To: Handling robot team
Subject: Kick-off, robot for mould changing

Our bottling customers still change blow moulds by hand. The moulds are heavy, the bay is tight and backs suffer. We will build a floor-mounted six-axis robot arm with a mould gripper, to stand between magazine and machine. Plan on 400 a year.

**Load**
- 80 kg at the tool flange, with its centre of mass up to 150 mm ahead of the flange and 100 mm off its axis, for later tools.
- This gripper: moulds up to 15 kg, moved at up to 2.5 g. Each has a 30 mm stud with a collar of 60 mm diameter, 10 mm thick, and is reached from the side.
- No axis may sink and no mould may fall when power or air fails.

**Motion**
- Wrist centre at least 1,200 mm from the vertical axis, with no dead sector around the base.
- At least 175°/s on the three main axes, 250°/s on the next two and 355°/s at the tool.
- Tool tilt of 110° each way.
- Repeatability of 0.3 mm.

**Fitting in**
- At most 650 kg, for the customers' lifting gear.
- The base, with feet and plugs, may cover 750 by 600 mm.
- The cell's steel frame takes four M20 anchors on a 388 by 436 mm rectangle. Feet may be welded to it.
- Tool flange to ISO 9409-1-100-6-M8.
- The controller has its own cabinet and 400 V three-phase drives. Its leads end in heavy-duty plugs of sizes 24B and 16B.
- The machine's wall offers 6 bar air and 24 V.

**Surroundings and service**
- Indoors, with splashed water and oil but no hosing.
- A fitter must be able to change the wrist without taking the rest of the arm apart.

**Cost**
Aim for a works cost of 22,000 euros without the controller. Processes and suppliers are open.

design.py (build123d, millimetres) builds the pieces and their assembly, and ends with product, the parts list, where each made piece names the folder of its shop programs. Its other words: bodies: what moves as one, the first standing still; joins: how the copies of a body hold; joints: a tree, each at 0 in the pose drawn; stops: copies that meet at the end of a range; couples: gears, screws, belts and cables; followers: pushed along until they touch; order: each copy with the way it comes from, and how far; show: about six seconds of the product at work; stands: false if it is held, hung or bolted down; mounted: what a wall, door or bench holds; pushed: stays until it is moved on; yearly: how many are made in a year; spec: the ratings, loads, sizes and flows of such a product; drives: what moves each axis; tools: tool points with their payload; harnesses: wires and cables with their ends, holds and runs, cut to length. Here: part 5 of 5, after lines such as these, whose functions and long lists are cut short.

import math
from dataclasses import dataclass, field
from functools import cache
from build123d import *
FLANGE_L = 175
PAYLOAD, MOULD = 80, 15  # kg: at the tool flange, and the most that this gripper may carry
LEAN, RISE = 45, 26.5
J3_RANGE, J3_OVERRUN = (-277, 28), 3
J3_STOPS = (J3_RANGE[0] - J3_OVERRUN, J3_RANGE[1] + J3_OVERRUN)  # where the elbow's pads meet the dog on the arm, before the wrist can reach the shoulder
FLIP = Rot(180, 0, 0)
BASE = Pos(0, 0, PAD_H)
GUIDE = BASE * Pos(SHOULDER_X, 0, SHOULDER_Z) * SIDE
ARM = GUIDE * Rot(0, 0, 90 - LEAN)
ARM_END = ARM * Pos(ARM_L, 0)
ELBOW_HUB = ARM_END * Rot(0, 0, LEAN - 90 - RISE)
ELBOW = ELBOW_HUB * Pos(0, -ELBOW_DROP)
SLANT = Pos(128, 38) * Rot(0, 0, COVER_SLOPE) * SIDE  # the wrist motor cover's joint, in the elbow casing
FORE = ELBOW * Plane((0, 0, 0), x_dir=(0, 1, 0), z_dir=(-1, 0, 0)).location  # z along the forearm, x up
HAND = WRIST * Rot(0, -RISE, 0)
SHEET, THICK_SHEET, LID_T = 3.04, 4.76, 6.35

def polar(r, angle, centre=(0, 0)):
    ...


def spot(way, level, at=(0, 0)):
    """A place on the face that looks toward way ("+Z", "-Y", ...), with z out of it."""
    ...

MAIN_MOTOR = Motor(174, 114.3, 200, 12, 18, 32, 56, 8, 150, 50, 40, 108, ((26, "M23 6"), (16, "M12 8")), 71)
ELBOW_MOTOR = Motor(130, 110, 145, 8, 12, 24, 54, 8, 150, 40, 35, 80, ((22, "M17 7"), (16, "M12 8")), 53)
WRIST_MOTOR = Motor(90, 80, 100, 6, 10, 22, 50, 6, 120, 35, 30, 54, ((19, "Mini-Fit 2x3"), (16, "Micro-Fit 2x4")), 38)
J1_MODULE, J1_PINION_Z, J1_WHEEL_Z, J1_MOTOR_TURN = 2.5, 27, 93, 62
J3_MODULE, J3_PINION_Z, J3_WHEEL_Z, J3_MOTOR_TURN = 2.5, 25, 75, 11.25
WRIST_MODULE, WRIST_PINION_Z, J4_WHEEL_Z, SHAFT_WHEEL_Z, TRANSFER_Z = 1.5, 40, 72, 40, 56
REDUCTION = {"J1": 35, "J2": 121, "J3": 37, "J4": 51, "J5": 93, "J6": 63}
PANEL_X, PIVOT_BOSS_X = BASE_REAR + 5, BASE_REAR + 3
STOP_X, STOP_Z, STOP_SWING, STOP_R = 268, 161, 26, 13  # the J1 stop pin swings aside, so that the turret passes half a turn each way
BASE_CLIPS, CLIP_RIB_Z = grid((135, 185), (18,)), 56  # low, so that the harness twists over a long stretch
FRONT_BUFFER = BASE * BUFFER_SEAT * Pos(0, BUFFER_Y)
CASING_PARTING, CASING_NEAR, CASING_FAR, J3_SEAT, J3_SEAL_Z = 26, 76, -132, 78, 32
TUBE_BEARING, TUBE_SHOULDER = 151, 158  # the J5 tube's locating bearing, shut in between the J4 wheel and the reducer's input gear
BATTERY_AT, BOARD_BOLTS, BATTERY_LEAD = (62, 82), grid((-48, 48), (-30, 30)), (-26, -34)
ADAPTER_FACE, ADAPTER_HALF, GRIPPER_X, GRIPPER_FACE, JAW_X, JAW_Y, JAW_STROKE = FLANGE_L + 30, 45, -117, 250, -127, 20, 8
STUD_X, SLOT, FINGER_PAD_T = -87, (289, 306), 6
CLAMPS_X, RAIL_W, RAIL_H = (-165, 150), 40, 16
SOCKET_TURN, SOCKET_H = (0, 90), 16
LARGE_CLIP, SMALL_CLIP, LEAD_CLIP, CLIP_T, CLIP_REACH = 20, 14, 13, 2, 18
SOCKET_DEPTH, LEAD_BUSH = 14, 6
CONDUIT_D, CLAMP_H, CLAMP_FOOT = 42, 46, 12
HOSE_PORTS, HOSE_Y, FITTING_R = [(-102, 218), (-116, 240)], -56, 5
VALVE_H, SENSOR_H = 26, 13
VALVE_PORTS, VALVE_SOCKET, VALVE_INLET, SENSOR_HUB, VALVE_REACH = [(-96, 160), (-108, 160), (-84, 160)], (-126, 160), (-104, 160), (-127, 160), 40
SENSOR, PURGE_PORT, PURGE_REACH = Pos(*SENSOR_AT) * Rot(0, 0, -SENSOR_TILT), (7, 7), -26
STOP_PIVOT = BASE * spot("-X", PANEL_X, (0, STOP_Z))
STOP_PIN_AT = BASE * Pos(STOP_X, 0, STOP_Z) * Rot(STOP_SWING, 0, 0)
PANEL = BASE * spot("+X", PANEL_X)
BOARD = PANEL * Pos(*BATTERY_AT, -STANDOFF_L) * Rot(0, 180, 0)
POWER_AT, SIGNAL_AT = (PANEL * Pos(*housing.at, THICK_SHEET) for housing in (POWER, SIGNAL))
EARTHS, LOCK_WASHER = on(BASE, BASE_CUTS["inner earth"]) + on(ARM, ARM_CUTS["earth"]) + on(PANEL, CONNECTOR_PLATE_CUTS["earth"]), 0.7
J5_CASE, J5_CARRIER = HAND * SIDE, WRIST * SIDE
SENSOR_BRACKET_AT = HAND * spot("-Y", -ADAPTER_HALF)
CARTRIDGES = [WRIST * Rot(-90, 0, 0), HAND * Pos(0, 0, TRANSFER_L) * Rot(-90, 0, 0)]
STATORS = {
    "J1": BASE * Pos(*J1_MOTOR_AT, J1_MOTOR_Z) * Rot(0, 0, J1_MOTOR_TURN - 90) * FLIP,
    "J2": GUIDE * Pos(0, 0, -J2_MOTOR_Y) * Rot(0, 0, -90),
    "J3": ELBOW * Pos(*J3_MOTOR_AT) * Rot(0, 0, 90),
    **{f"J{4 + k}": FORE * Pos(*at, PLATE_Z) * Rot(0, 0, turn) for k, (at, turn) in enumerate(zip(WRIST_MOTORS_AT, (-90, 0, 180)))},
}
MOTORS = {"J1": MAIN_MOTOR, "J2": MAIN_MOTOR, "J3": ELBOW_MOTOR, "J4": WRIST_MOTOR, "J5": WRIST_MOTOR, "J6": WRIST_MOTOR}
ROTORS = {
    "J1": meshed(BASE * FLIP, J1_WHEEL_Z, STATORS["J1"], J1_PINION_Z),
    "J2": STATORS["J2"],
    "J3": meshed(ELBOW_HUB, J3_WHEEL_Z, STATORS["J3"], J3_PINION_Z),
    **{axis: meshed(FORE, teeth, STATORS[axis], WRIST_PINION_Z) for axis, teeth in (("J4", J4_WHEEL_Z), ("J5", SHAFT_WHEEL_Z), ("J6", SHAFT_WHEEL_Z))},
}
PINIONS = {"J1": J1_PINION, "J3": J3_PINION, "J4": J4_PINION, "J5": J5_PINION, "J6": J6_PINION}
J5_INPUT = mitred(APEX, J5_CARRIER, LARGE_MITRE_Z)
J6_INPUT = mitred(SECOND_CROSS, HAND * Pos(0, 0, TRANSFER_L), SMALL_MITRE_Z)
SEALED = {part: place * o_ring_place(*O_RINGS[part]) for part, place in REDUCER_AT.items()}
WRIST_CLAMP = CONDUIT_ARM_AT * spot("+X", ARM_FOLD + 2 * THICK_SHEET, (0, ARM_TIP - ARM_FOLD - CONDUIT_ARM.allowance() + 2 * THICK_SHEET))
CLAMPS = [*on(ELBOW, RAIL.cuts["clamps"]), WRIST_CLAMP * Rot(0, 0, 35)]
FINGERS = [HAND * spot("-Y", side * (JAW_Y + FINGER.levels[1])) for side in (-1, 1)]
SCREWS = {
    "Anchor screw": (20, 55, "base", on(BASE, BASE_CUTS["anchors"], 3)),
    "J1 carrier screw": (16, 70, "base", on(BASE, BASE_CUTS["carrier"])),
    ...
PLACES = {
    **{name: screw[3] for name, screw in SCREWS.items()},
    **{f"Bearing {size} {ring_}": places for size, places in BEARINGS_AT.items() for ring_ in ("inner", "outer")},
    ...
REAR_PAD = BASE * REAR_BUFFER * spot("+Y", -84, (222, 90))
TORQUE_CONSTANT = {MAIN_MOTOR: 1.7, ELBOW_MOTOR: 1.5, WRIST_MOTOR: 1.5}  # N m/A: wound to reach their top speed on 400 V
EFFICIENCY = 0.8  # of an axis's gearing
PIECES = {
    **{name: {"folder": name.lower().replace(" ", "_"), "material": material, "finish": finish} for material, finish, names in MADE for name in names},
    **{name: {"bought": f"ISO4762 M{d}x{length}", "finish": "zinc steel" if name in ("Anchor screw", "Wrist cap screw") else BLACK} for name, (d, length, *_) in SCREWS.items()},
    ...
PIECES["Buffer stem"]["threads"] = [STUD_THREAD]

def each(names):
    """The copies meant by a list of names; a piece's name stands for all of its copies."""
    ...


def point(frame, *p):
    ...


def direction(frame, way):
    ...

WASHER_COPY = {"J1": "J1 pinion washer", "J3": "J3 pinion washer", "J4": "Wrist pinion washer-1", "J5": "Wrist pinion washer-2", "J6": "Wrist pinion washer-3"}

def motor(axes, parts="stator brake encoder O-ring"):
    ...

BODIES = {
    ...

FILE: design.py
    "turret": f"Turret, J1 reducer case, J1 case O-ring, J1 shaft seal, J2 reducer case, J2 case O-ring, {motor('J1 J2')}, Motor hood, Cable guide, Guide lid, Turret plate, Duct plate, "
              "Stop dog, Buffer nut, Buffer stem, Buffer, Rear buffer block, Rear buffer pad, Large dowel-3, Large dowel-4, Large clip-3, Small clip-1, Small clip-2, Small clip-6, Grease plug-2, Grease plug-3, Grease plug-4, Sealing washer-5",
    "arm": "Lower arm, J2 reducer carrier, J2 carrier O-ring, J3 reducer carrier, J3 carrier O-ring, J3 cable pipe, Large dowel-2, Small dowel-1, Arm plate, Elbow cover, Blind grommet, Small clip-3, Small clip-4, "
           "Port O-ring-2, Port O-ring-3, Sealing washer-1, Sealing washer-2, Earth lock washer-2",
    "elbow": f"Elbow casing, J3 reducer case, J3 case O-ring, J3 shaft seal, {motor('J3 J4 J5 J6')}, Motor plate, Gear case, Long dowel, J4 reducer case, J4 case O-ring, Bearing 6000 outer, "
             "Wrist motor cover, Elbow side cover, Socket plate, Socket cap, Clip bracket, Small clip-5, Elbow stop pad, Conduit rail, Conduit guide, Casing plug, Grease plug-5, Grease plug-6, Sealing washer-3",
    "neck": "Neck, J4 reducer carrier, J4 carrier O-ring, Small dowel-2, Wrist head, Drive sleeve, Bearing 6905 outer, Cross sleeve, Bearing 6001 outer-1, Bearing 6001 outer-2, Bearing 6810 inner, J5 reducer carrier, J5 carrier O-ring, "
            "Conduit arm, Conduit clamp, Clamp nut, Neck ring, Washer plate, Bearing HK2816 outer, Wrist shaft seal, Grease plug-7, Grease plug-8",
    "hand": "Tilting housing, J5 reducer case, J5 case O-ring, Wrist cap, Sealing washer-4, Wrist gear box, Gear box lid, Lead clip-1, Bearing 6810 outer, Gear box seal, Sealed sleeve, Sleeve O-ring, Bearing 6001 outer-3, Bearing 6001 outer-4, J6 reducer case, J6 case O-ring, "
            "Grease plug-9, Grease plug-10, Grease plug-11, Grease plug-12, Grease plug-13",
    "flange": "Tool flange, Centring ring, J6 reducer carrier, Small dowel-3, Gripper adapter, Gripper, Valve, Sensor bracket, Sensor, Lead clip-2",
    "near jaw": "Jaw-1, Finger-1, Finger pad-1, Vee pad-1",
    "far jaw": "Jaw-2, Finger-2, Finger pad-2, Vee pad-2",
    **{f"{axis} rotor": f"{motor(axis, 'rotor key')}, {axis} pinion, {washer}" for axis, washer in WASHER_COPY.items()},
    "J2 rotor": f"{motor('J2', 'rotor key')}, J2 reducer input",
    "J1 input": "J1 reducer input, J1 centre gear",
    "J3 input": "J3 reducer input, J3 centre gear",
    "J4 input": "J4 reducer input, J4 wheel, Bearing 6805 outer",
    "J5 shaft": "J5 drive tube, J5 wheel, Wheel spacer, Large circlip, Bearing 6805 inner, J5 coupling, J5 pinion tube, Bearing 6905 inner, Bearing HK1210 outer, Large mitre-1, Large shim-1, Tube key-1, Tube key-2, Tube key-3, "
                "Bearing HK2816 inner, Lip ring, Thrust bearing housing race",
    "J5 input": "J5 reducer input, Large mitre-2, Large shim-2, Tube key-4",
    "J6 shaft": "J6 drive shaft, J6 wheel, Bearing 6000 inner, J6 coupling, J6 pinion shaft, Bearing HK1210 inner, Small mitre-1, Small shim-1, Shaft key-1, Shaft key-2, Hub key-1, Thrust bearing shaft race, Thrust washer, Small circlip-3",
    "first cross shaft": "Cross shaft-1, Small mitre-2, Small circlip-1, Transfer gear-1, Bearing 6001 inner-1, Bearing 6001 inner-2, Small shim-2, Shaft key-3, Hub key-2",
    "second cross shaft": "Cross shaft-2, Small mitre-3, Small circlip-2, Transfer gear-2, Bearing 6001 inner-3, Bearing 6001 inner-4, Small shim-3, Shaft key-4, Hub key-3",
    "J6 input": "J6 reducer input, Small mitre-4, Small shim-4, Shaft key-5",
}


def hinge(name, parent, frame, z, child=None, span=None):
    return {"name": name, "type": "hinge", "on": parent, "moves": child or name, "at": point(frame, 0, 0, z), "axis": direction(frame, "+Z"), **({"range": span} if span else {})}


JOINTS = [
    hinge("J1", "base", BASE, 235, "turret", (-180, 180)),  # the dog lays the stop pin over, and is held by it 1.5 degrees past either end
    hinge("J2", "turret", GUIDE, 85, "arm", (-15, 154)),  # the buffers meet 2.5 and 5 degrees past the ends
    hinge("J3", "arm", ARM_END, 95, "elbow", J3_RANGE),
    hinge("J4", "elbow", FORE, 205, "neck", (-360, 360)),
    hinge("J5", "neck", J5_CARRIER, 0, "hand", (-125 - RISE, 125 - RISE)),
    hinge("J6", "hand", HAND, 135, "flange", (-360, 360)),
    *({"name": jaw, "type": "slide", "on": "flange", "moves": jaw, "at": point(HAND, JAW_X, 0, GRIPPER_FACE), "axis": direction(HAND, way), "range": (0, JAW_STROKE)} for jaw, way in (("near jaw", "-Y"), ("far jaw", "+Y"))),
    *(hinge(f"{axis} rotor", "turret" if axis in ("J1", "J2") else "elbow", place, 0) for axis, place in STATORS.items()),
    hinge("stop pin", "base", STOP_PIVOT, PANEL_X - STOP_X, span=(0, 2 * STOP_SWING)),
    hinge("J1 input", "turret", BASE * FLIP, -250),
    hinge("J3 input", "elbow", ELBOW_HUB, 90),
    hinge("J4 input", "elbow", FORE, 205),
    hinge("J5 shaft", "elbow", FORE, TUBE_BEARING + 4),
    hinge("J5 input", "hand", J5_CARRIER, 70),
    hinge("J6 shaft", "elbow", FORE, 94),
    hinge("first cross shaft", "hand", CARTRIDGES[0], 56),
    hinge("second cross shaft", "hand", CARTRIDGES[1], 56),
    hinge("J6 input", "hand", HAND, 135),
]


def couple(follower, driver, ratio, between, **more):
    return {"follows": follower, "drive": driver, "ratio": ratio, "between": each(between), **more}


COUPLES = [
    *(couple("J2 rotor" if axis == "J2" else f"{axis} input", axis, -ratio, f"{axis} reducer input, {axis} reducer carrier", unit=True) for axis, ratio in REDUCTION.items()),
    couple("J1 rotor", "J1 input", -J1_WHEEL_Z / J1_PINION_Z, "J1 pinion, J1 centre gear"),
    couple("J3 rotor", "J3 input", -J3_WHEEL_Z / J3_PINION_Z, "J3 pinion, J3 centre gear"),
    couple("J4 rotor", "J4 input", -J4_WHEEL_Z / WRIST_PINION_Z, "J4 pinion, J4 wheel"),
    couple("J5 shaft", "J5 input", 1 - 1 / REDUCTION["J5"], "Large mitre-1, Large mitre-2"),
    couple("J5 rotor", "J5 shaft", -SHAFT_WHEEL_Z / WRIST_PINION_Z, "J5 pinion, J5 wheel"),
    couple("second cross shaft", "J6 input", -1, "Small mitre-3, Small mitre-4"),
    couple("first cross shaft", "second cross shaft", -1, "Transfer gear-1, Transfer gear-2"),
    couple("J6 shaft", "first cross shaft", 1, "Small mitre-1, Small mitre-2"),
    couple("J6 rotor", "J6 shaft", -SHAFT_WHEEL_Z / WRIST_PINION_Z, "J6 pinion, J6 wheel"),
]
# Rated and peak N m at the joint, degrees a second, and the axis whose turn the motor must follow too; J6's follows J4 as well as J5
RATINGS = {"J1": (1960, 4900, 175, None), "J2": (2900, 7000, 175, None), "J3": (1176, 2940, 175, None), "J4": (380, 950, 250, None), "J5": (380, 950, 250, "J4"), "J6": (240, 600, 355, "J5")}
DRIVES = [
    *({"joint": axis, "by": each(motor(axis, "stator rotor")), "rated": rated, "peak": peak, "speed": speed, "brake": True, **({"with": other} if other else {})} for axis, (rated, peak, speed, other) in RATINGS.items()),
    *({"joint": jaw, "by": ["Gripper-1", copy], "rated": 250, "peak": 250, "speed": 80} for jaw, copy in zip(("near jaw", "far jaw"), each("Jaw"))),
]
# In forearm and wrist, hubs and inner rings go warm onto m5 seats, whose grip alone bears the peak torque; keys back it up. Outer rings are tapped into J6 seats, so that the C3 bearings keep some play.
PRESSED = {
    "Base": "J1 cable pipe, Stop pivot, Base plug", "Turret": "J1 shaft seal, Large dowel-3, Large dowel-4", "Lower arm": "J3 cable pipe", "Elbow casing": "J3 shaft seal, Casing plug",
    "Motor plate": "Long dowel, Bearing 6000 outer", "Neck": "Small dowel-2", "Wrist head": "Cross sleeve", "Tilting housing": "Sealed sleeve", "Tool flange": "Small dowel-3",
    "J5 reducer input": "Large mitre-2", "J6 reducer input": "Small mitre-4", "Wrist gear box": "Bearing 6810 outer, Gear box seal", "Drive sleeve": "Bearing 6905 outer, Wrist shaft seal",
    "J1 reducer carrier": "Large dowel-1", "J2 reducer carrier": "Large dowel-2", "J3 reducer carrier": "Small dowel-1", "J4 reducer carrier": "Bearing HK2816 outer",
    "J5 drive tube": "J5 wheel, Bearing 6805 inner, J5 coupling, Bearing HK1210 outer-3", "J5 pinion tube": "Bearing 6905 inner, Bearing HK1210 outer-1, Bearing HK1210 outer-2, Large mitre-1, Lip ring",
    "J6 drive shaft": "J6 wheel, Bearing 6000 inner, J6 coupling", "J6 pinion shaft": "Small mitre-1",
    "Cross sleeve": "Bearing 6001 outer-1, Bearing 6001 outer-2", "Sealed sleeve": "Bearing 6001 outer-3, Bearing 6001 outer-4",
    "Cross shaft-1": "Bearing 6001 inner-1, Bearing 6001 inner-2, Small mitre-2, Transfer gear-1", "Cross shaft-2": "Bearing 6001 inner-3, Bearing 6001 inner-4, Small mitre-3, Transfer gear-2",
}
# Screws, nuts and grease plugs are set with a locking and sealing compound, but for the earth screws. Flange sealant shuts the flat joints of
# motor plate, gear case, neck, wrist cap, gear box and covers. Neither has a thickness, so they are no pieces or joins
JOINS = [
    *([copy, *each(holder), "press"] for holder, held in PRESSED.items() for copy in each(held)),
    *([*each(pair), "glue"] for pair in ("Buffer, Buffer stem", "Rear buffer pad, Rear buffer block", "Type plate, Base")),
    *([f"{pad}-{n}", holder, "glue"] for n in (1, 2) for pad, holder in (("Elbow stop pad", "Gear case-1"), ("Finger pad", f"Finger-{n}"), ("Vee pad", f"Finger-{n}"))),
    *([*each(pair), "snap"] for pair in ("Blind grommet, Elbow cover", "Large circlip-1, J5 drive tube", "Large circlip-2, J5 pinion tube", "Small circlip-1, Cross shaft-1", "Small circlip-2, Cross shaft-2", "Small circlip-3, J6 pinion shaft")),
]


# ---------------------------------------------------------------- the product: order of assembly
def put(names, frame, way, travel):
    return {"put": each(names), "from": direction(frame, way), "travel": travel}


def dropped(copy, travel=10):
    """A key, clip, dowel or clamp comes down its own z."""
    name, number = copy.rsplit("-", 1)
    return put(copy, PLACES[name][int(number) - 1], "+Z", travel)


def screwed(name):
    return put(name, PLACES[name][0], "+Z", SCREWS[name][1] + 5)


def group(name, first, *steps):
    return {"group": name, "steps": [{"put": each(first)}, *steps]}


def rings(size, number=1):
    return f"Bearing {size} inner-{number}, Bearing {size} outer-{number}"


def reducer_group(axis, *steps):
    seals = [put(f"{part} O-ring", SEALED[part], "+Z", 110) for part in SEALED if axis in part]
    return group(f"{axis} reducer", ", ".join(f"{axis} reducer {part}" for part in ("case", "carrier", "input") if (axis, part) != ("J2", "input")), *seals, *steps)


def motor_steps(axis, travel):
    shaft = ROTORS[axis]
    if axis in PINIONS:
        gear = [put(f"{axis} pinion", shaft, "+Z", 60), put(WASHER_COPY[axis], shaft, "+Z", 5), screwed(f"{axis} pinion screw")]
    else:
        gear = [put("J2 reducer input", shaft, "+Z", 60), screwed("J2 draw screw")]
    return [group(f"{axis} motor", motor(axis, "stator rotor brake encoder"), put(motor(axis, "O-ring"), shaft, "+Z", 60), dropped(motor(axis, "key")), *gear), put(f"@{axis} motor", shaft, "-Z", travel)]


def cartridge_steps(n):
    place = CARTRIDGES[n - 1]
    return [
        group(f"cartridge {n}", ("Cross sleeve", "Sealed sleeve")[n - 1], put(rings("6001", 2 * n - 1), place, "-Z", 10), put(rings("6001", 2 * n), place, "+Z", 13), put(f"Cross shaft-{n}", place, "+Z", 70),
              put(f"Small shim-{n + 1}", place, "-Z", 22), dropped(f"Shaft key-{n + 2}"), dropped(f"Hub key-{n + 1}", 5), put(f"Small mitre-{n + 1}", place, "-Z", 22)),
        put(f"@cartridge {n}", place, "+Z", 65),
    ]


def clipped(clip, screw):
    return [dropped(clip, 75), screwed(screw)]


def singly(step):
    return [{**step, "put": [copy]} for copy in step["put"]]


# The robot is built and wired on a trestle that leaves the base open from below, and is set on its pads last.
ORDER = [
    {"put": each("Base")},
    reducer_group("J1", dropped("Large dowel-1", 25), dropped("Port O-ring-1"), put("J1 centre gear", BASE, "+Z", 10), screwed("J1 gear screw")),
    group("turret", "Turret", put("J1 shaft seal", BASE, "-Z", 70), put("@J1 reducer", BASE, "-Z", 50), screwed("J1 case screw"), put("Stop dog", BASE, "-Z", 80), screwed("Stop dog screw"), screwed("Dog ear screw")),
    group("stop pin", "Stop pin", dropped("Stop shim-1"), dropped("Stop shim-2")),
    put("J1 cable pipe", BASE, "-Z", 360), put("@stop pin", STOP_PIN_AT, "+Z", 70), put("Stop pivot", BASE, "+X", 95), put("Base plug", BASE, "+Z", 10),
    put("Type plate", BASE, "-Y", 10), put("Outer earth washer", BASE, "-Y", 10), screwed("Outer earth screw"), put("@turret", BASE, "+Z", 170), screwed("J1 carrier screw"),
    *motor_steps("J1", 80), screwed("J1 motor screw"),
    put("Buffer stem", FRONT_BUFFER, "+Z", 40), put("Buffer", FRONT_BUFFER, "+Z", 10),
    {"put": each("Buffer nut"), "path": [[18 * v for v in direction(FRONT_BUFFER, "-Z")], [0, -45, 0]]}, screwed("Ledge screw"), dropped("Sealing washer-5"), screwed("J1 grease screw"),
    reducer_group("J2", dropped("Large dowel-2", 25), dropped("Port O-ring-2")), put("@J2 reducer", GUIDE, "+Z", 70), screwed("J2 case screw"),
    *motor_steps("J2", 130), screwed("J2 motor screw"), *(dropped(plug, 15) for plug in each("Grease plug")[:4]),
    put("Large dowel-3, Large dowel-4", BASE, "-Y", 20), put("Rear buffer block", BASE, "-Y", 20), screwed("Buffer block screw"), put("Rear buffer pad", REAR_PAD, "+Z", 10),
    group("arm", "Lower arm", put("J3 cable pipe", ARM, "+Z", 200)),
    put("@arm", ARM, "+Z", 60), screwed("J2 inner screw"), screwed("J2 outer screw"), dropped("Sealing washer-1"), dropped("Sealing washer-2"), screwed("Arm grease screw"),
    put("Cable guide", GUIDE, "+Z", 20), screwed("Guide screw"),
    reducer_group("J3", dropped("Small dowel-1", 20), dropped("Port O-ring-3"), put("J3 centre gear", ELBOW, "-Z", 10), screwed("J3 gear screw")),
    group("elbow", "Elbow casing", put("J3 shaft seal", ELBOW, "+Z", 60), put("@J3 reducer", ELBOW, "+Z", 50), screwed("J3 case screw"), put("Clip bracket", ELBOW, "-Z", 160), screwed("Clip bracket screw"),
          dropped("Grease plug-5", 15), *(dropped(plug) for plug in each("Casing plug"))),
    put("@elbow", ELBOW, "-Z", 125), screwed("J3 carrier screw"),
    *motor_steps("J3", 205), screwed("J3 motor screw"),
    group("J5 drive tube", "J5 drive tube", put(rings("6805"), FORE, "-Z", 40), put(rings("HK1210", 3), FORE, "+Z", 14)),
    reducer_group("J4", put(rings("HK2816"), FORE, "+Z", 20), put("@J5 drive tube", FORE, "-Z", 190), put("J4 wheel", FORE, "-Z", 42), screwed("J4 gear screw"), put("Wheel spacer", FORE, "-Z", 32),
                  dropped("Tube key-1"), put("J5 wheel", FORE, "-Z", 22), put("Large circlip-1", FORE, "-Z", 5), dropped("Tube key-2")),
    group("gear case", "Gear case", dropped("Sealing washer-3"), screwed("Gear case grease screw"), dropped("Grease plug-6", 15), dropped("Elbow stop pad-1"), dropped("Elbow stop pad-2")),
    group("J6 drive shaft", "J6 drive shaft", dropped("Shaft key-1"), put("J6 wheel", FORE, "-Z", 32), put(rings("6000"), FORE, "-Z", 10)),
    *(motor_steps(axis, 0)[0] for axis in ("J4", "J5", "J6")),
    group("wrist drive", "Motor plate", put("Long dowel", FORE, "+Z", 26), put("@J6 drive shaft", FORE, "+Z", 14), *(motor_steps(axis, 90)[1] for axis in ("J4", "J5", "J6")), screwed("Wrist motor screw"),
          put("@gear case", FORE, "+Z", 270)),
    put("@wrist drive", FORE, "+Z", 190), screwed("Gear case screw"), screwed("Gear case rib screw"), put("@J4 reducer", FORE, "+Z", 240), screwed("J4 case screw"),
    dropped("Hub key-1"), put("J6 coupling", FORE, "+Z", 22), put("J5 coupling", FORE, "+Z", 72),
    group("dowelled neck", "Neck", dropped("Small dowel-2", 15)), put("@dowelled neck", FORE, "+Z", 175), put("Neck ring", FORE, "+Z", 160), screwed("J4 carrier screw"),
    group("pinion shafts", "J5 pinion tube", put(rings("HK1210", 1), FORE, "-Z", 16), put("J6 pinion shaft", FORE, "+Z", 190), put(rings("HK1210", 2), FORE, "+Z", 36),
          put("Lip ring", FORE, "-Z", 35), put("Thrust washer", FORE, "-Z", 30), put("Small circlip-3", FORE, "-Z", 30), put("Thrust bearing housing race, Thrust bearing shaft race", FORE, "+Z", 26),
          put(rings("6905", 2), FORE, "+Z", 52), put("Large shim-1", FORE, "+Z", 44), put("Small shim-1", FORE, "+Z", 20), dropped("Tube key-3"), dropped("Shaft key-2"),
          put("Large mitre-1", FORE, "+Z", 44), put("Small mitre-1", FORE, "+Z", 20), put("Drive sleeve", FORE, "-Z", 170), put(rings("6905", 1), FORE, "-Z", 75),
          put("Large circlip-2", FORE, "-Z", 66), put("Wrist shaft seal", FORE, "-Z", 64)),
    reducer_group("J5", put("Large shim-2", J5_INPUT, "-Z", 26), dropped("Tube key-4", 5), put("Large mitre-2", J5_INPUT, "-Z", 26)),
    reducer_group("J6", put("Small shim-4", J6_INPUT, "-Z", 20), dropped("Shaft key-5", 5), put("Small mitre-4", J6_INPUT, "-Z", 20)),
    cartridge_steps(1)[0], cartridge_steps(2)[0],
    group("hand", "Tilting housing", cartridge_steps(2)[1], put("@J6 reducer", HAND, "+Z", 15), screwed("J6 case screw"), put("@J5 reducer", J5_CASE, "+Z", 55), screwed("J5 case screw")),
    group("wrist", "Wrist head", put("@pinion shafts", FORE, "-Z", 140), cartridge_steps(1)[1], put("@hand", J5_CASE, "+Z", 140), screwed("J5 carrier screw")),
    put("@wrist", FORE, "+Z", 75), put("Washer plate", FORE, "-Y", 30), *singly(screwed("Wrist head screw")),
    put("Wrist cap", J5_CASE, "+Z", 10), screwed("Wrist cap screw"), dropped("Sealing washer-4"), screwed("Wrist grease screw"),
    put("Sleeve O-ring", HAND, "+Y", 30), group("gear box", "Wrist gear box", put(rings("6810"), HAND, "-Y", 10), put("Gear box seal", HAND, "+Y", 25)), put("@gear box", HAND, "+Y", 30), screwed("Gear box screw"),
    put("Transfer gear-1", HAND, "+Y", 25), put("Transfer gear-2", HAND, "+Y", 25), put("Small circlip-1, Small circlip-2", HAND, "+Y", 8), put("Gear box lid", HAND, "+Y", 10), screwed("Gear box lid screw"),
    *(dropped(plug, 15) for plug in each("Grease plug")[6:]),
    group("dowelled flange", "Tool flange", dropped("Small dowel-3", 12)), put("@dowelled flange", HAND, "+Z", 10), screwed("Tool flange screw"), put("Centring ring", HAND, "+Z", 10),

    group("gripper", "Gripper adapter", put("Gripper, Jaw", HAND, "+Z", 10), screwed("Gripper screw"), put("Valve", HAND, "-Z", 10), screwed("Valve screw"),
          put("Finger-1", HAND, "-Y", 30), screwed("Near finger screw"), put("Finger-2", HAND, "+Y", 30), screwed("Far finger screw"), put("Finger pad", HAND, "-Z", 10), dropped("Vee pad-1"), dropped("Vee pad-2"),
          put("Sensor bracket", HAND, "-Y", 10), screwed("Sensor bracket screw"), put("Sensor", HAND, "-Y", 10), screwed("Sensor screw")),
    put("@gripper", HAND, "+Z", 30), screwed("Adapter screw"),
    put("Socket plate", ELBOW, "-X", 20), screwed("Socket plate screw"), put("Socket cap", ELBOW, "-X", 10), screwed("Socket cap screw"),
    put("Large clip-1, Large clip-2", BASE, "-Z", 60), screwed("Base clip screw"), dropped("Earth lock washer-1", 150), screwed("Earth screw"),
    *clipped("Large clip-3", "Turret clip screw"), *clipped("Small clip-1", "Duct clip screw"), *clipped("Small clip-2", "Guide clip screw"), dropped("Small clip-6", 30), screwed("Motor clip screw"),
    put("Small clip-3, Small clip-4", ARM, "+Z", 90), screwed("Arm clip screw"), dropped("Earth lock washer-2", 90), screwed("Arm earth screw"), *clipped("Small clip-5", "Elbow clip screw"),
    group("panel", "Connector plate", put("Power socket, Panel socket", PANEL, "+Z", 20), screwed("Panel socket screw"), put("Power hood, Plug hood", PANEL, "+Z", 20), put("Battery box", PANEL, "+Z", 15), put("Standoff", PANEL, "-Z", 10), screwed("Battery box screw"),
          dropped("Earth lock washer-3"), screwed("Plate earth screw"), put("Junction board", BOARD, "+Z", 10), screwed("Board screw")),
    put("@panel", PANEL, "+Z", 45), screwed("Connector plate screw"),
    put("Turret plate", BASE, "-Y", 15), *singly(screwed("Turret plate screw")), put("Duct plate", BASE, "+Z", 15), screwed("Duct plate screw"),
    put("Guide lid", GUIDE, "+Z", 25), screwed("Guide lid screw"), put("Arm plate", ARM, "+Z", 15), screwed("Arm plate screw"),
    put("Elbow cover", ARM, "+Z", 15), screwed("Elbow cover screw"), screwed("Elbow corner screw"), put("Blind grommet", ARM, "+Z", 8),
    put("Wrist motor cover", ELBOW * SLANT, "+Z", 110), screwed("Motor cover screw"), put("Elbow side cover", ELBOW, "-Z", 120), screwed("Side cover screw"),
    put("Motor hood", Rot(0, 0, 45), "+X", 320), *singly(screwed("Hood screw")),
    put("Conduit rail", ELBOW, "-Z", 15), screwed("Rail screw"), dropped("Conduit guide-1"), dropped("Conduit guide-2"), screwed("Rail clamp screw"),
    group("conduit arm", "Conduit arm", dropped("Conduit clamp-1"), screwed("Wrist clamp screw"), put("Clamp nut", WRIST_CLAMP, "-Z", 12)), put("@conduit arm", FORE, "+Y", 40), screwed("Conduit arm screw"),
    dropped("Lead clip-1"), screwed("Lead clip screw"), dropped("Lead clip-2"), screwed("Adapter clip screw"),
    put("Base sheet", BASE, "-Z", 20), screwed("Base sheet screw"),
    put("Floor pad", BASE, "-Z", 20), *singly(put("Anchor washer", BASE, "+Z", 20)), *singly(screwed("Anchor screw")),
]


# ---------------------------------------------------------------- the product: wiring but for conduit, hoses and gripper leads
# The controller stands in a cabinet of its own: its breaker and fuses guard every rail but the battery's, and its stop button drops the amplifiers' contactor and the brakes' supply.
# Connector plate, base and lower arm have an earth screw each; turret and elbow are earthed through their motors. The robot works behind the cell's fence.
# The encoders' screens end on the motors' frames and on the board, whose pillars bond them to the connector plate.
# Rail           source                                     current                                    reaches
# 400 V, 3-phase one servo amplifier an axis, power socket  J1 12 A; J2 18; J3 9; J4 to J6 4           each motor's power plug: U, V, W, PE; 2.5 times as much for a second at peak torque
# 90 V DC        brake output, power socket                 0.4 A a brake                              each motor's power plug: BK+, BK-
# 5 V DC         axis card, signal socket, fuse F1          0.15 A an encoder                          board J3 to J8, a screened cable to each encoder with its serial pair
# 6 V DC         battery box, board J2, fuse F2, diode D2   under 1 mA                                 the same cables; it keeps the encoders' counts
# 24 V DC, air   the cell's I/O and 6 bar line              0.3 A                                      through the conduit to the valve block, and from it to sensor, end switches and gripper
POWER_WIRES = {MAIN_MOTOR: 4, ELBOW_MOTOR: 1.5, WRIST_MOTOR: 0.75}  # mm2
# A motor plug's contacts for U, V, W, PE, BK+ and BK-. PE takes the leading contact that is bonded to the shell: the third place of the M23 (1, 2, PE, 4, 5, 6), the seventh of the M17 (6 + PE).
MOTOR_PINS = {MAIN_MOTOR: (1, 2, 6, 3, 4, 5), ELBOW_MOTOR: (1, 2, 3, 7, 4, 5), WRIST_MOTOR: (1, 2, 3, 4, 5, 6)}
# Power socket   contacts   module                 carries
# places 1, 2    1 to 8     two of 4 x 40 A        U, V, W, PE of J1 and J2
# places 3, 4    9 to 28    20 x 16 A, 500 V       U, V, W, PE of J3 to J6; the arm's earth on 25
# place 5        29 to 40   12 x 10 A, 250 V       the six brakes; place 6 is blank
# frame          41, 42     its earth terminals    base and connector plate; they make first
FIRST_STAGE = {"J1": J1_WHEEL_Z / J1_PINION_Z, "J3": J3_WHEEL_Z / J3_PINION_Z, "J4": J4_WHEEL_Z / WRIST_PINION_Z}
CONTROLLER_NETS = ["5V_IN", "GND", *(f"{axis}_RQ{pole}" for axis in MOTORS for pole in "PN"), "SCREEN"]


def encoder_nets(axis):
    return ["+5V", "GND", f"{axis}_RQP", f"{axis}_RQN", "VBAT", "GND", "SCREEN"]


def end(copy, by, place, **more):
    return {"on": copy, "by": by, "at": point(place), "out": direction(place, "+Z"), "row": direction(place, "+X"), **more}


def motor_end(axis, socket):
    unit = MOTORS[axis]
    mouth = STATORS[axis] * Pos(*polar(unit.socket_r, SOCKET_TURN[socket]), -unit.stator_l - SOCKET_H) * FLIP
    return end(motor(axis, "stator"), unit.sockets[socket][1], mouth, keyed="by the length of its branch and a label")


def panel_end(hood, socket, place, by, **more):
    return end(hood, by, place * Pos(0, 0, -SOCKET_DEPTH) * FLIP, drawn=socket, **more)


def clip(size, number, screw):
    place, d = PLACES[f"{size} clip"][number - 1], {"Large": LARGE_CLIP, "Small": SMALL_CLIP, "Lead": LEAD_CLIP}[size]
    return {"by": f"{size} clip-{number}", "at": point(place, -CLIP_REACH, 0, d / 2 + CLIP_T), "along": direction(place, "+Y"), "after": screw}


def breakout(frame, at, way):
    return {"at": point(frame, *at), "along": direction(frame, way)}


def led(frame, *points):
    return [point(frame, *p) for p in points]


def covered(cover, *via):
    return {"via": via, "cover": cover}


def power_wires(k, axis):
    size, amps = POWER_WIRES[MOTORS[axis]], math.ceil(RATINGS[axis][0] / (REDUCTION[axis] * FIRST_STAGE.get(axis, 1) * EFFICIENCY * TORQUE_CONSTANT[MOTORS[axis]]))
    cores = [("U", size, "brown", amps), ("V", size, "black", amps), ("W", size, "grey", amps), ("PE", size, "green-yellow", 0), ("BK+", 0.5, "red", 0.4), ("BK-", 0.5, "blue", 0.4)]
    contacts = [*range(4 * k + 1, 4 * k + 5), 2 * k + 29, 2 * k + 30]
    return [[f"{axis}_{net}", f"power.{contact}", f"{axis} power.{pin}", f"{mm2} mm2 flex PTFE 600 V {colour}", load] for contact, pin, (net, mm2, colour, load) in zip(contacts, MOTOR_PINS[MOTORS[axis]], cores)]


def earth_end(screw, number, frame, out):
    return {"on": screw, "by": "ring M6", "at": point(EARTHS[number], 0, 0, LOCK_WASHER), "out": direction(frame, out), "row": direction(EARTHS[number], "+Z"), "after": screw}


# Across J1, J2 and J3 the cores lie loose, and each joint stands at mid range while its clips are closed.
# J1's 180 degrees each way then twist 440 mm along its axis, and J3's 153 twist 385: about 400 degrees a metre.
ROBOT_HARNESS = {
    "name": "Robot", "after": "Socket cap screw-2",
    "ends": {
        "power": panel_end("Power hood-1", "Power socket-1", POWER_AT, "heavy-duty 42", amps=40, after="@panel"),
        "earth": earth_end("Earth screw-1", 0, BASE, "+X"), "arm earth": earth_end("Arm earth screw-1", 1, ARM, "+X"), "plate earth": {**earth_end("Plate earth screw-1", 2, BASE, "-Z"), "after": "@panel"},
        **{f"{axis} board": {"board": "Junction board-1", "ref": f"J{3 + k}", "keyed": "by label", "after": "@panel"} for k, axis in enumerate(MOTORS)},
        **{f"{axis} {name}": motor_end(axis, socket) for axis in MOTORS for socket, name in enumerate(("power", "encoder"))},
    },
    "holds": {
        "base 1": clip("Large", 2, "Base clip screw-2"), "base 2": clip("Large", 1, "Base clip screw-1"), "turret": clip("Large", 3, "Turret clip screw-1"),
        "duct": clip("Small", 1, "Duct clip screw-1"), "guide": clip("Small", 2, "Guide clip screw-1"),
        "arm 1": clip("Small", 3, "Arm clip screw-1"), "arm 2": clip("Small", 4, "Arm clip screw-2"), "elbow": clip("Small", 5, "Elbow clip screw-1"),
        "J2 motor": clip("Small", 6, "Motor clip screw-1"),
        "panel": breakout(BASE, (225, 0, CLIP_RIB_Z - CLIP_T - LARGE_CLIP / 2), "+X"), "wrist motors": breakout(ELBOW, (128, 75, -60), "+Y"),
    },
    "runs": [
        ["power", 135, "earth"], ["power", 135, *led(BASE, (280, -50, 60), (290, -10, 72)), "plate earth"],
        ["arm 1", 110, *led(ARM, (225, -8, 156), (250, -24, 152)), "arm earth"],
        *([f"{axis} board", length, "panel"] for axis, length in zip(MOTORS, (140, 120, 105, 145, 130, 115))),
        covered("braid", "power", 150, "panel", 40, "base 1", 50, "base 2"),
        ["base 2", 605, *led(BASE, (60, 0, 44), (12, 0, 56), (0, 0, 90), (0, 0, 340), (0, 28, 480)), "turret"],
        covered("braid", "turret", 465, *led(BASE, (8, 30, 570), (45, 5, 585), (78, -15, 540), (75, -12, 400), (58, -70, 366)), "duct", 210, *led(BASE, (55, -215, 368), (35, -255, 392)), "guide"),
        ["guide", 445, *led(GUIDE, (60, -55, 254), (5, -12, 245), (-15, -5, 205)), *led(ARM, (10, 0, 160), (80, 0, 152)), "arm 1"],
        covered("braid", "arm 1", 355, "arm 2"),
        ["arm 2", 510, *led(ARM_END, (-45, 0, 180), (-5, 0, 165), (0, 0, 100), (0, 0, -100)), "elbow"],
        covered("braid", "elbow", 370, *led(ELBOW, (8, 172, -265), (32, 135, -255), (36, 130, -150), (60, 112, -100), (110, 105, -75)), "wrist motors"),
        covered("braid", "turret", 230, *led(BASE, (15, 34, 590), (80, 50, 608), (115, 82, 608)), "J1 power"),
        ["turret", 155, *led(BASE, (2, 38, 585), (16, 60, 604)), "J1 encoder"],
        covered("conduit 10", "turret", 205, *led(BASE, (-10, 42, 580), (-48, 85, 608)), "J2 motor", 335, *led(BASE, (-70, 270, 618), (-100, 335, 560), (-145, 300, 500)), "J2 power"),  # screwed into the plug's gland
        ["turret", 510, *led(BASE, (-8, 45, 600), (-30, 110, 588), (-63, 178, 578), (-63, 228, 570), (-55, 280, 565)), "J2 encoder"],
        covered("braid", "elbow", 200, *led(ELBOW, (15, 186, -265), (55, 192, -265)), "J3 power"),
        ["elbow", 240, *led(ELBOW, (20, 175, -268), (100, 146, -262)), "J3 encoder"],
        *(covered("braid", "wrist motors", length, f"{axis} power") for axis, length in (("J4", 160), ("J5", 155), ("J6", 105))),
        *(["wrist motors", length, f"{axis} encoder"] for axis, length in (("J4", 120), ("J5", 180), ("J6", 115))),
    ],
    "wires": [*(wire for k, axis in enumerate(MOTORS) for wire in power_wires(k, axis)),
              *(["PE", f"power.{pin}", f"{to}.1", f"{mm2} mm2 flex PTFE 600 V green-yellow"] for pin, to, mm2 in ((42, "plate earth", 2.5), (25, "arm earth", 1.5), (41, "earth", 4)))],
    "cables": [{"kind": "3x2x0.14 screened robot cable", "d": 4, "from": f"{axis} board", "to": f"{axis} encoder",
                "cores": [[net, str(pin), str(pin), colour, 0.15 if pin < 3 else 0.01] for pin, (net, colour) in enumerate(zip(encoder_nets(axis), ("red", "black", "white", "blue", "orange", "brown", "screen")), 1)]} for axis in MOTORS],
}
SIGNAL_COLOURS = ["red", "black", *6 * ["white", "blue"], "screen"]
PANEL_HARNESSES = [
    {"name": "Signal", "after": "Board screw-4", "ends": {"socket": panel_end("Plug hood-1", "Panel socket-1", SIGNAL_AT, "heavy-duty 16", after="Board screw-4"), "board": {"board": "Junction board-1", "ref": "J1"}},
     "runs": [["socket", 245, *led(BASE, (268, -55, 100), (245, 10, 78), (268, 58, 60)), "board"]],
     "cables": [{"kind": "7x2x0.25 screened cable", "d": 6.4, "from": "socket", "to": "board",
                 "cores": [[net, str(pin), str(pin), colour, 0.9 if pin < 3 else 0.01] for pin, (net, colour) in enumerate(zip(CONTROLLER_NETS, SIGNAL_COLOURS), 1)]}]},
    {"name": "Battery", "after": "Board screw-4", "ends": {"box": end("Battery box-1", "lead", PANEL * Pos(*BATTERY_AT, THICK_SHEET) * Pos(*BATTERY_LEAD, -LEAD_BUSH) * FLIP), "board": {"board": "Junction board-1", "ref": "J2"}},
     "runs": [["box", 65, *led(BASE, (321, 36, 44), (305, 36, 38), (292, 35, 48)), "board"]],
     "wires": [["BAT", "box.1", "board.1", "AWG24 red", 0.01], ["GND", "box.2", "board.2", "AWG24 black", 0.01]]},
]
CONDUIT_Z = CASING_FAR - RAIL_W / 2
TOOL_NETS = (("+24V", "brown", 0.3), ("RELEASE", "white", 0.05), ("0V", "blue", 0.3), ("MOULD", "black", 0.01), ("SHUT", "grey", 0.01))
DRESS_PACK = {
    "name": "Dress pack", "after": "Conduit arm screw-2",
    "ends": {
        "cell": {"by": "open", "at": (440, 650, 1435), "out": (1, -0.7, 0.8)},
        "valve": end("Valve-1", "M12 5", HAND * spot("+Y", VALVE_REACH, VALVE_SOCKET), exit=direction(HAND, "+Z")),
        "air": end("Valve-1", "fitting", HAND * spot("+Y", VALVE_REACH, VALVE_INLET)),
    },
    "holds": {
        "wrist": {"by": "Conduit clamp-1", "at": point(CLAMPS[2], 0, 0, CLAMP_H), "along": direction(CLAMPS[2], "+X")},
        "hand": clip("Lead", 1, "Lead clip screw-1"), "flange": clip("Lead", 2, "Adapter clip screw-1"),
    },
    "runs": [
        covered("conduit 32", "cell", 3500, (545, 580, 1510), (585, 480, 1615), (575, 360, 1700), (640, 280, 1770), (790, 270, 1815), (920, 260, 1720), (920, 230, 1340), (820, 180, 1010), (690, 152, 895),
                *led(ELBOW * Pos(0, 0, CONDUIT_Z), (333, 241), (262, 317), (180, 365), (120, 365), (-135, 365), (-195, 365), (-331, 371), (-443, 347), (-473, 273), (-470, 160)), "wrist"),
        covered("spiral", "wrist", 330, *led(HAND, (-55, 185, 5), (-100, 195, 25), (-105, 145, 25), (-45, 120, 25)), "hand",
                720, *led(HAND, (50, 150, 125), (30, 245, 150), (-45, 290, 105), (-110, 215, 55), (-90, 110, 85), (-72, 62, 150)), "flange"),
        ["flange", 155, *led(HAND, (-95, 58, 235), (-126, 64, 228)), "valve"], ["flange", 225, *led(HAND, (-90, 70, 235), (-100, 110, 225), (-104, 115, 180)), "air"],
    ],
    "cables": [
        {"kind": "5x0.34 robot cable", "d": 5.2, "from": "cell", "to": "valve", "cores": [[net, str(pin), str(pin), colour, amps] for pin, (net, colour, amps) in enumerate(TOOL_NETS, 1)]},
        {"kind": "black PU hose", "d": 6, "from": "cell", "to": "air"},
    ],
}
HOSE_ENDS = [*(end("Gripper-1", "fitting", HAND * spot("-Z", z - FITTING_R, (x, HOSE_Y))) for x, z in HOSE_PORTS),
             end("Sensor-1", "fitting", SENSOR_BRACKET_AT * Pos(0, 0, SHEET) * SENSOR * spot("-Y", PURGE_REACH, PURGE_PORT))]
HOSES = [
    {"name": f"Hose {name}", "ends": {"valve": end("Valve-1", "fitting", HAND * spot("+Z", z + FITTING_R, (x, HOSE_Y))), "tool": tool},
     "runs": [["valve", length, "tool"]], "cables": [{"kind": "green PU hose", "d": 4, "from": "valve", "to": "tool"}]}
    for name, length, (x, z), tool in zip(("to open", "to shut", "to purge"), (50, 75, 72), VALVE_PORTS, HOSE_ENDS)
]
SENSOR_LEADS = {
    "name": "Sensor leads",
    "ends": {
        "hub": end("Valve-1", "M8 4", HAND * spot("-Y", -36, SENSOR_HUB), exit=direction(HAND, "+Z")),
        "sensor": end("Sensor-1", "lead", SENSOR_BRACKET_AT * SENSOR * spot("-Y", -18, (-8, SHEET + SENSOR_H - 4))),
        "switch": end("Gripper-1", "lead", HAND * spot("-Y", -48, (-134.5, 226))),
    },
    "runs": [["hub", 100, "sensor"], ["hub", 75, "switch"]],
    "cables": [{"kind": "3x0.14 sensor cable", "d": 2.8, "from": "hub", "to": to, "cores": [["+24V", "1", "1", "brown", 0.03], ["0V", "3", "2", "blue", 0.03], [net, pin, "3", "black", 0.01]]}
               for to, net, pin in (("sensor", "MOULD", "4"), ("switch", "SHUT", "2"))],
}
HARNESSES = [ROBOT_HARNESS, *PANEL_HARNESSES, DRESS_PACK, *HOSES, SENSOR_LEADS]


product = {
    "name": "Six-axis handling robot with mould gripper",
    "yearly": 400,
    "pieces": PIECES,
    "bodies": {body: each(", ".join([names, *(name for name, screw in SCREWS.items() if screw[2] == body)])) for body, names in BODIES.items()},
    "joins": JOINS,
    "joints": JOINTS,
    "stops": [{"joint": "stop pin", "at": angle, "between": each("Stop pin, Base")} for angle in (0, 2 * STOP_SWING)]
    + [{"joint": "J3", "at": angle, "between": [pad, "Lower arm-1"]} for angle, pad in zip(J3_STOPS, each("Elbow stop pad"))],
    "followers": [{"joint": "stop pin", "between": each("Stop pin, Stop dog"), "pushed": True}],
    "couples": COUPLES,
    "drives": DRIVES,
    "tools": [{"on": "Tool flange-1", "at": point(HAND, 0, 0, FLANGE_L), "payload_kg": PAYLOAD}],
    "harnesses": HARNESSES,
    "order": ORDER,
    "show": [
        {"move": {"J1": 90, "J2": 72, "J3": -8, "J5": 26, "J6": 90, "near jaw": JAW_STROKE, "far jaw": JAW_STROKE}, "seconds": 1.4},
        {"move": {"J2": 86, "J3": -16, "J5": 20}, "seconds": 0.5},
        {"move": {"near jaw": 0, "far jaw": 0}, "seconds": 0.3},
        {"move": {"J2": 40, "J3": -25, "J5": 45}, "seconds": 0.7},
        {"move": {"J1": -90, "J2": 60, "J3": -45, "J4": 180, "J5": -50, "J6": -180}, "seconds": 1.7},
        {"move": {"near jaw": JAW_STROKE, "far jaw": JAW_STROKE}, "seconds": 0.3},
        {"move": {"J1": 0, "J2": 0, "J3": 0, "J4": 0, "J5": 0, "J6": 0, "near jaw": 0, "far jaw": 0}, "seconds": 1.3},
    ],
    "stands": False,
    "mounted": each("Floor pad"),  # welded to the cell's frame
    "spec": {
        "grams": 580000,
        "volts": 400,
        "mates": [["Tool flange-1", "PCD 100"]],
        "loads": [{"on": "Tool flange-1", "newtons": round(9.81 * PAYLOAD), "way": (0, 0, -1), "at": point(HAND, 0, 0, FLANGE_L)},
                  {"on": "Finger-1", "newtons": round(2.5 * 9.81 * MOULD / 2), "way": direction(HAND, "+Z"), "at": point(FINGERS[0], STUD_X, SLOT[1], 0)}],  # half a mould at 2.5 g
    },
}
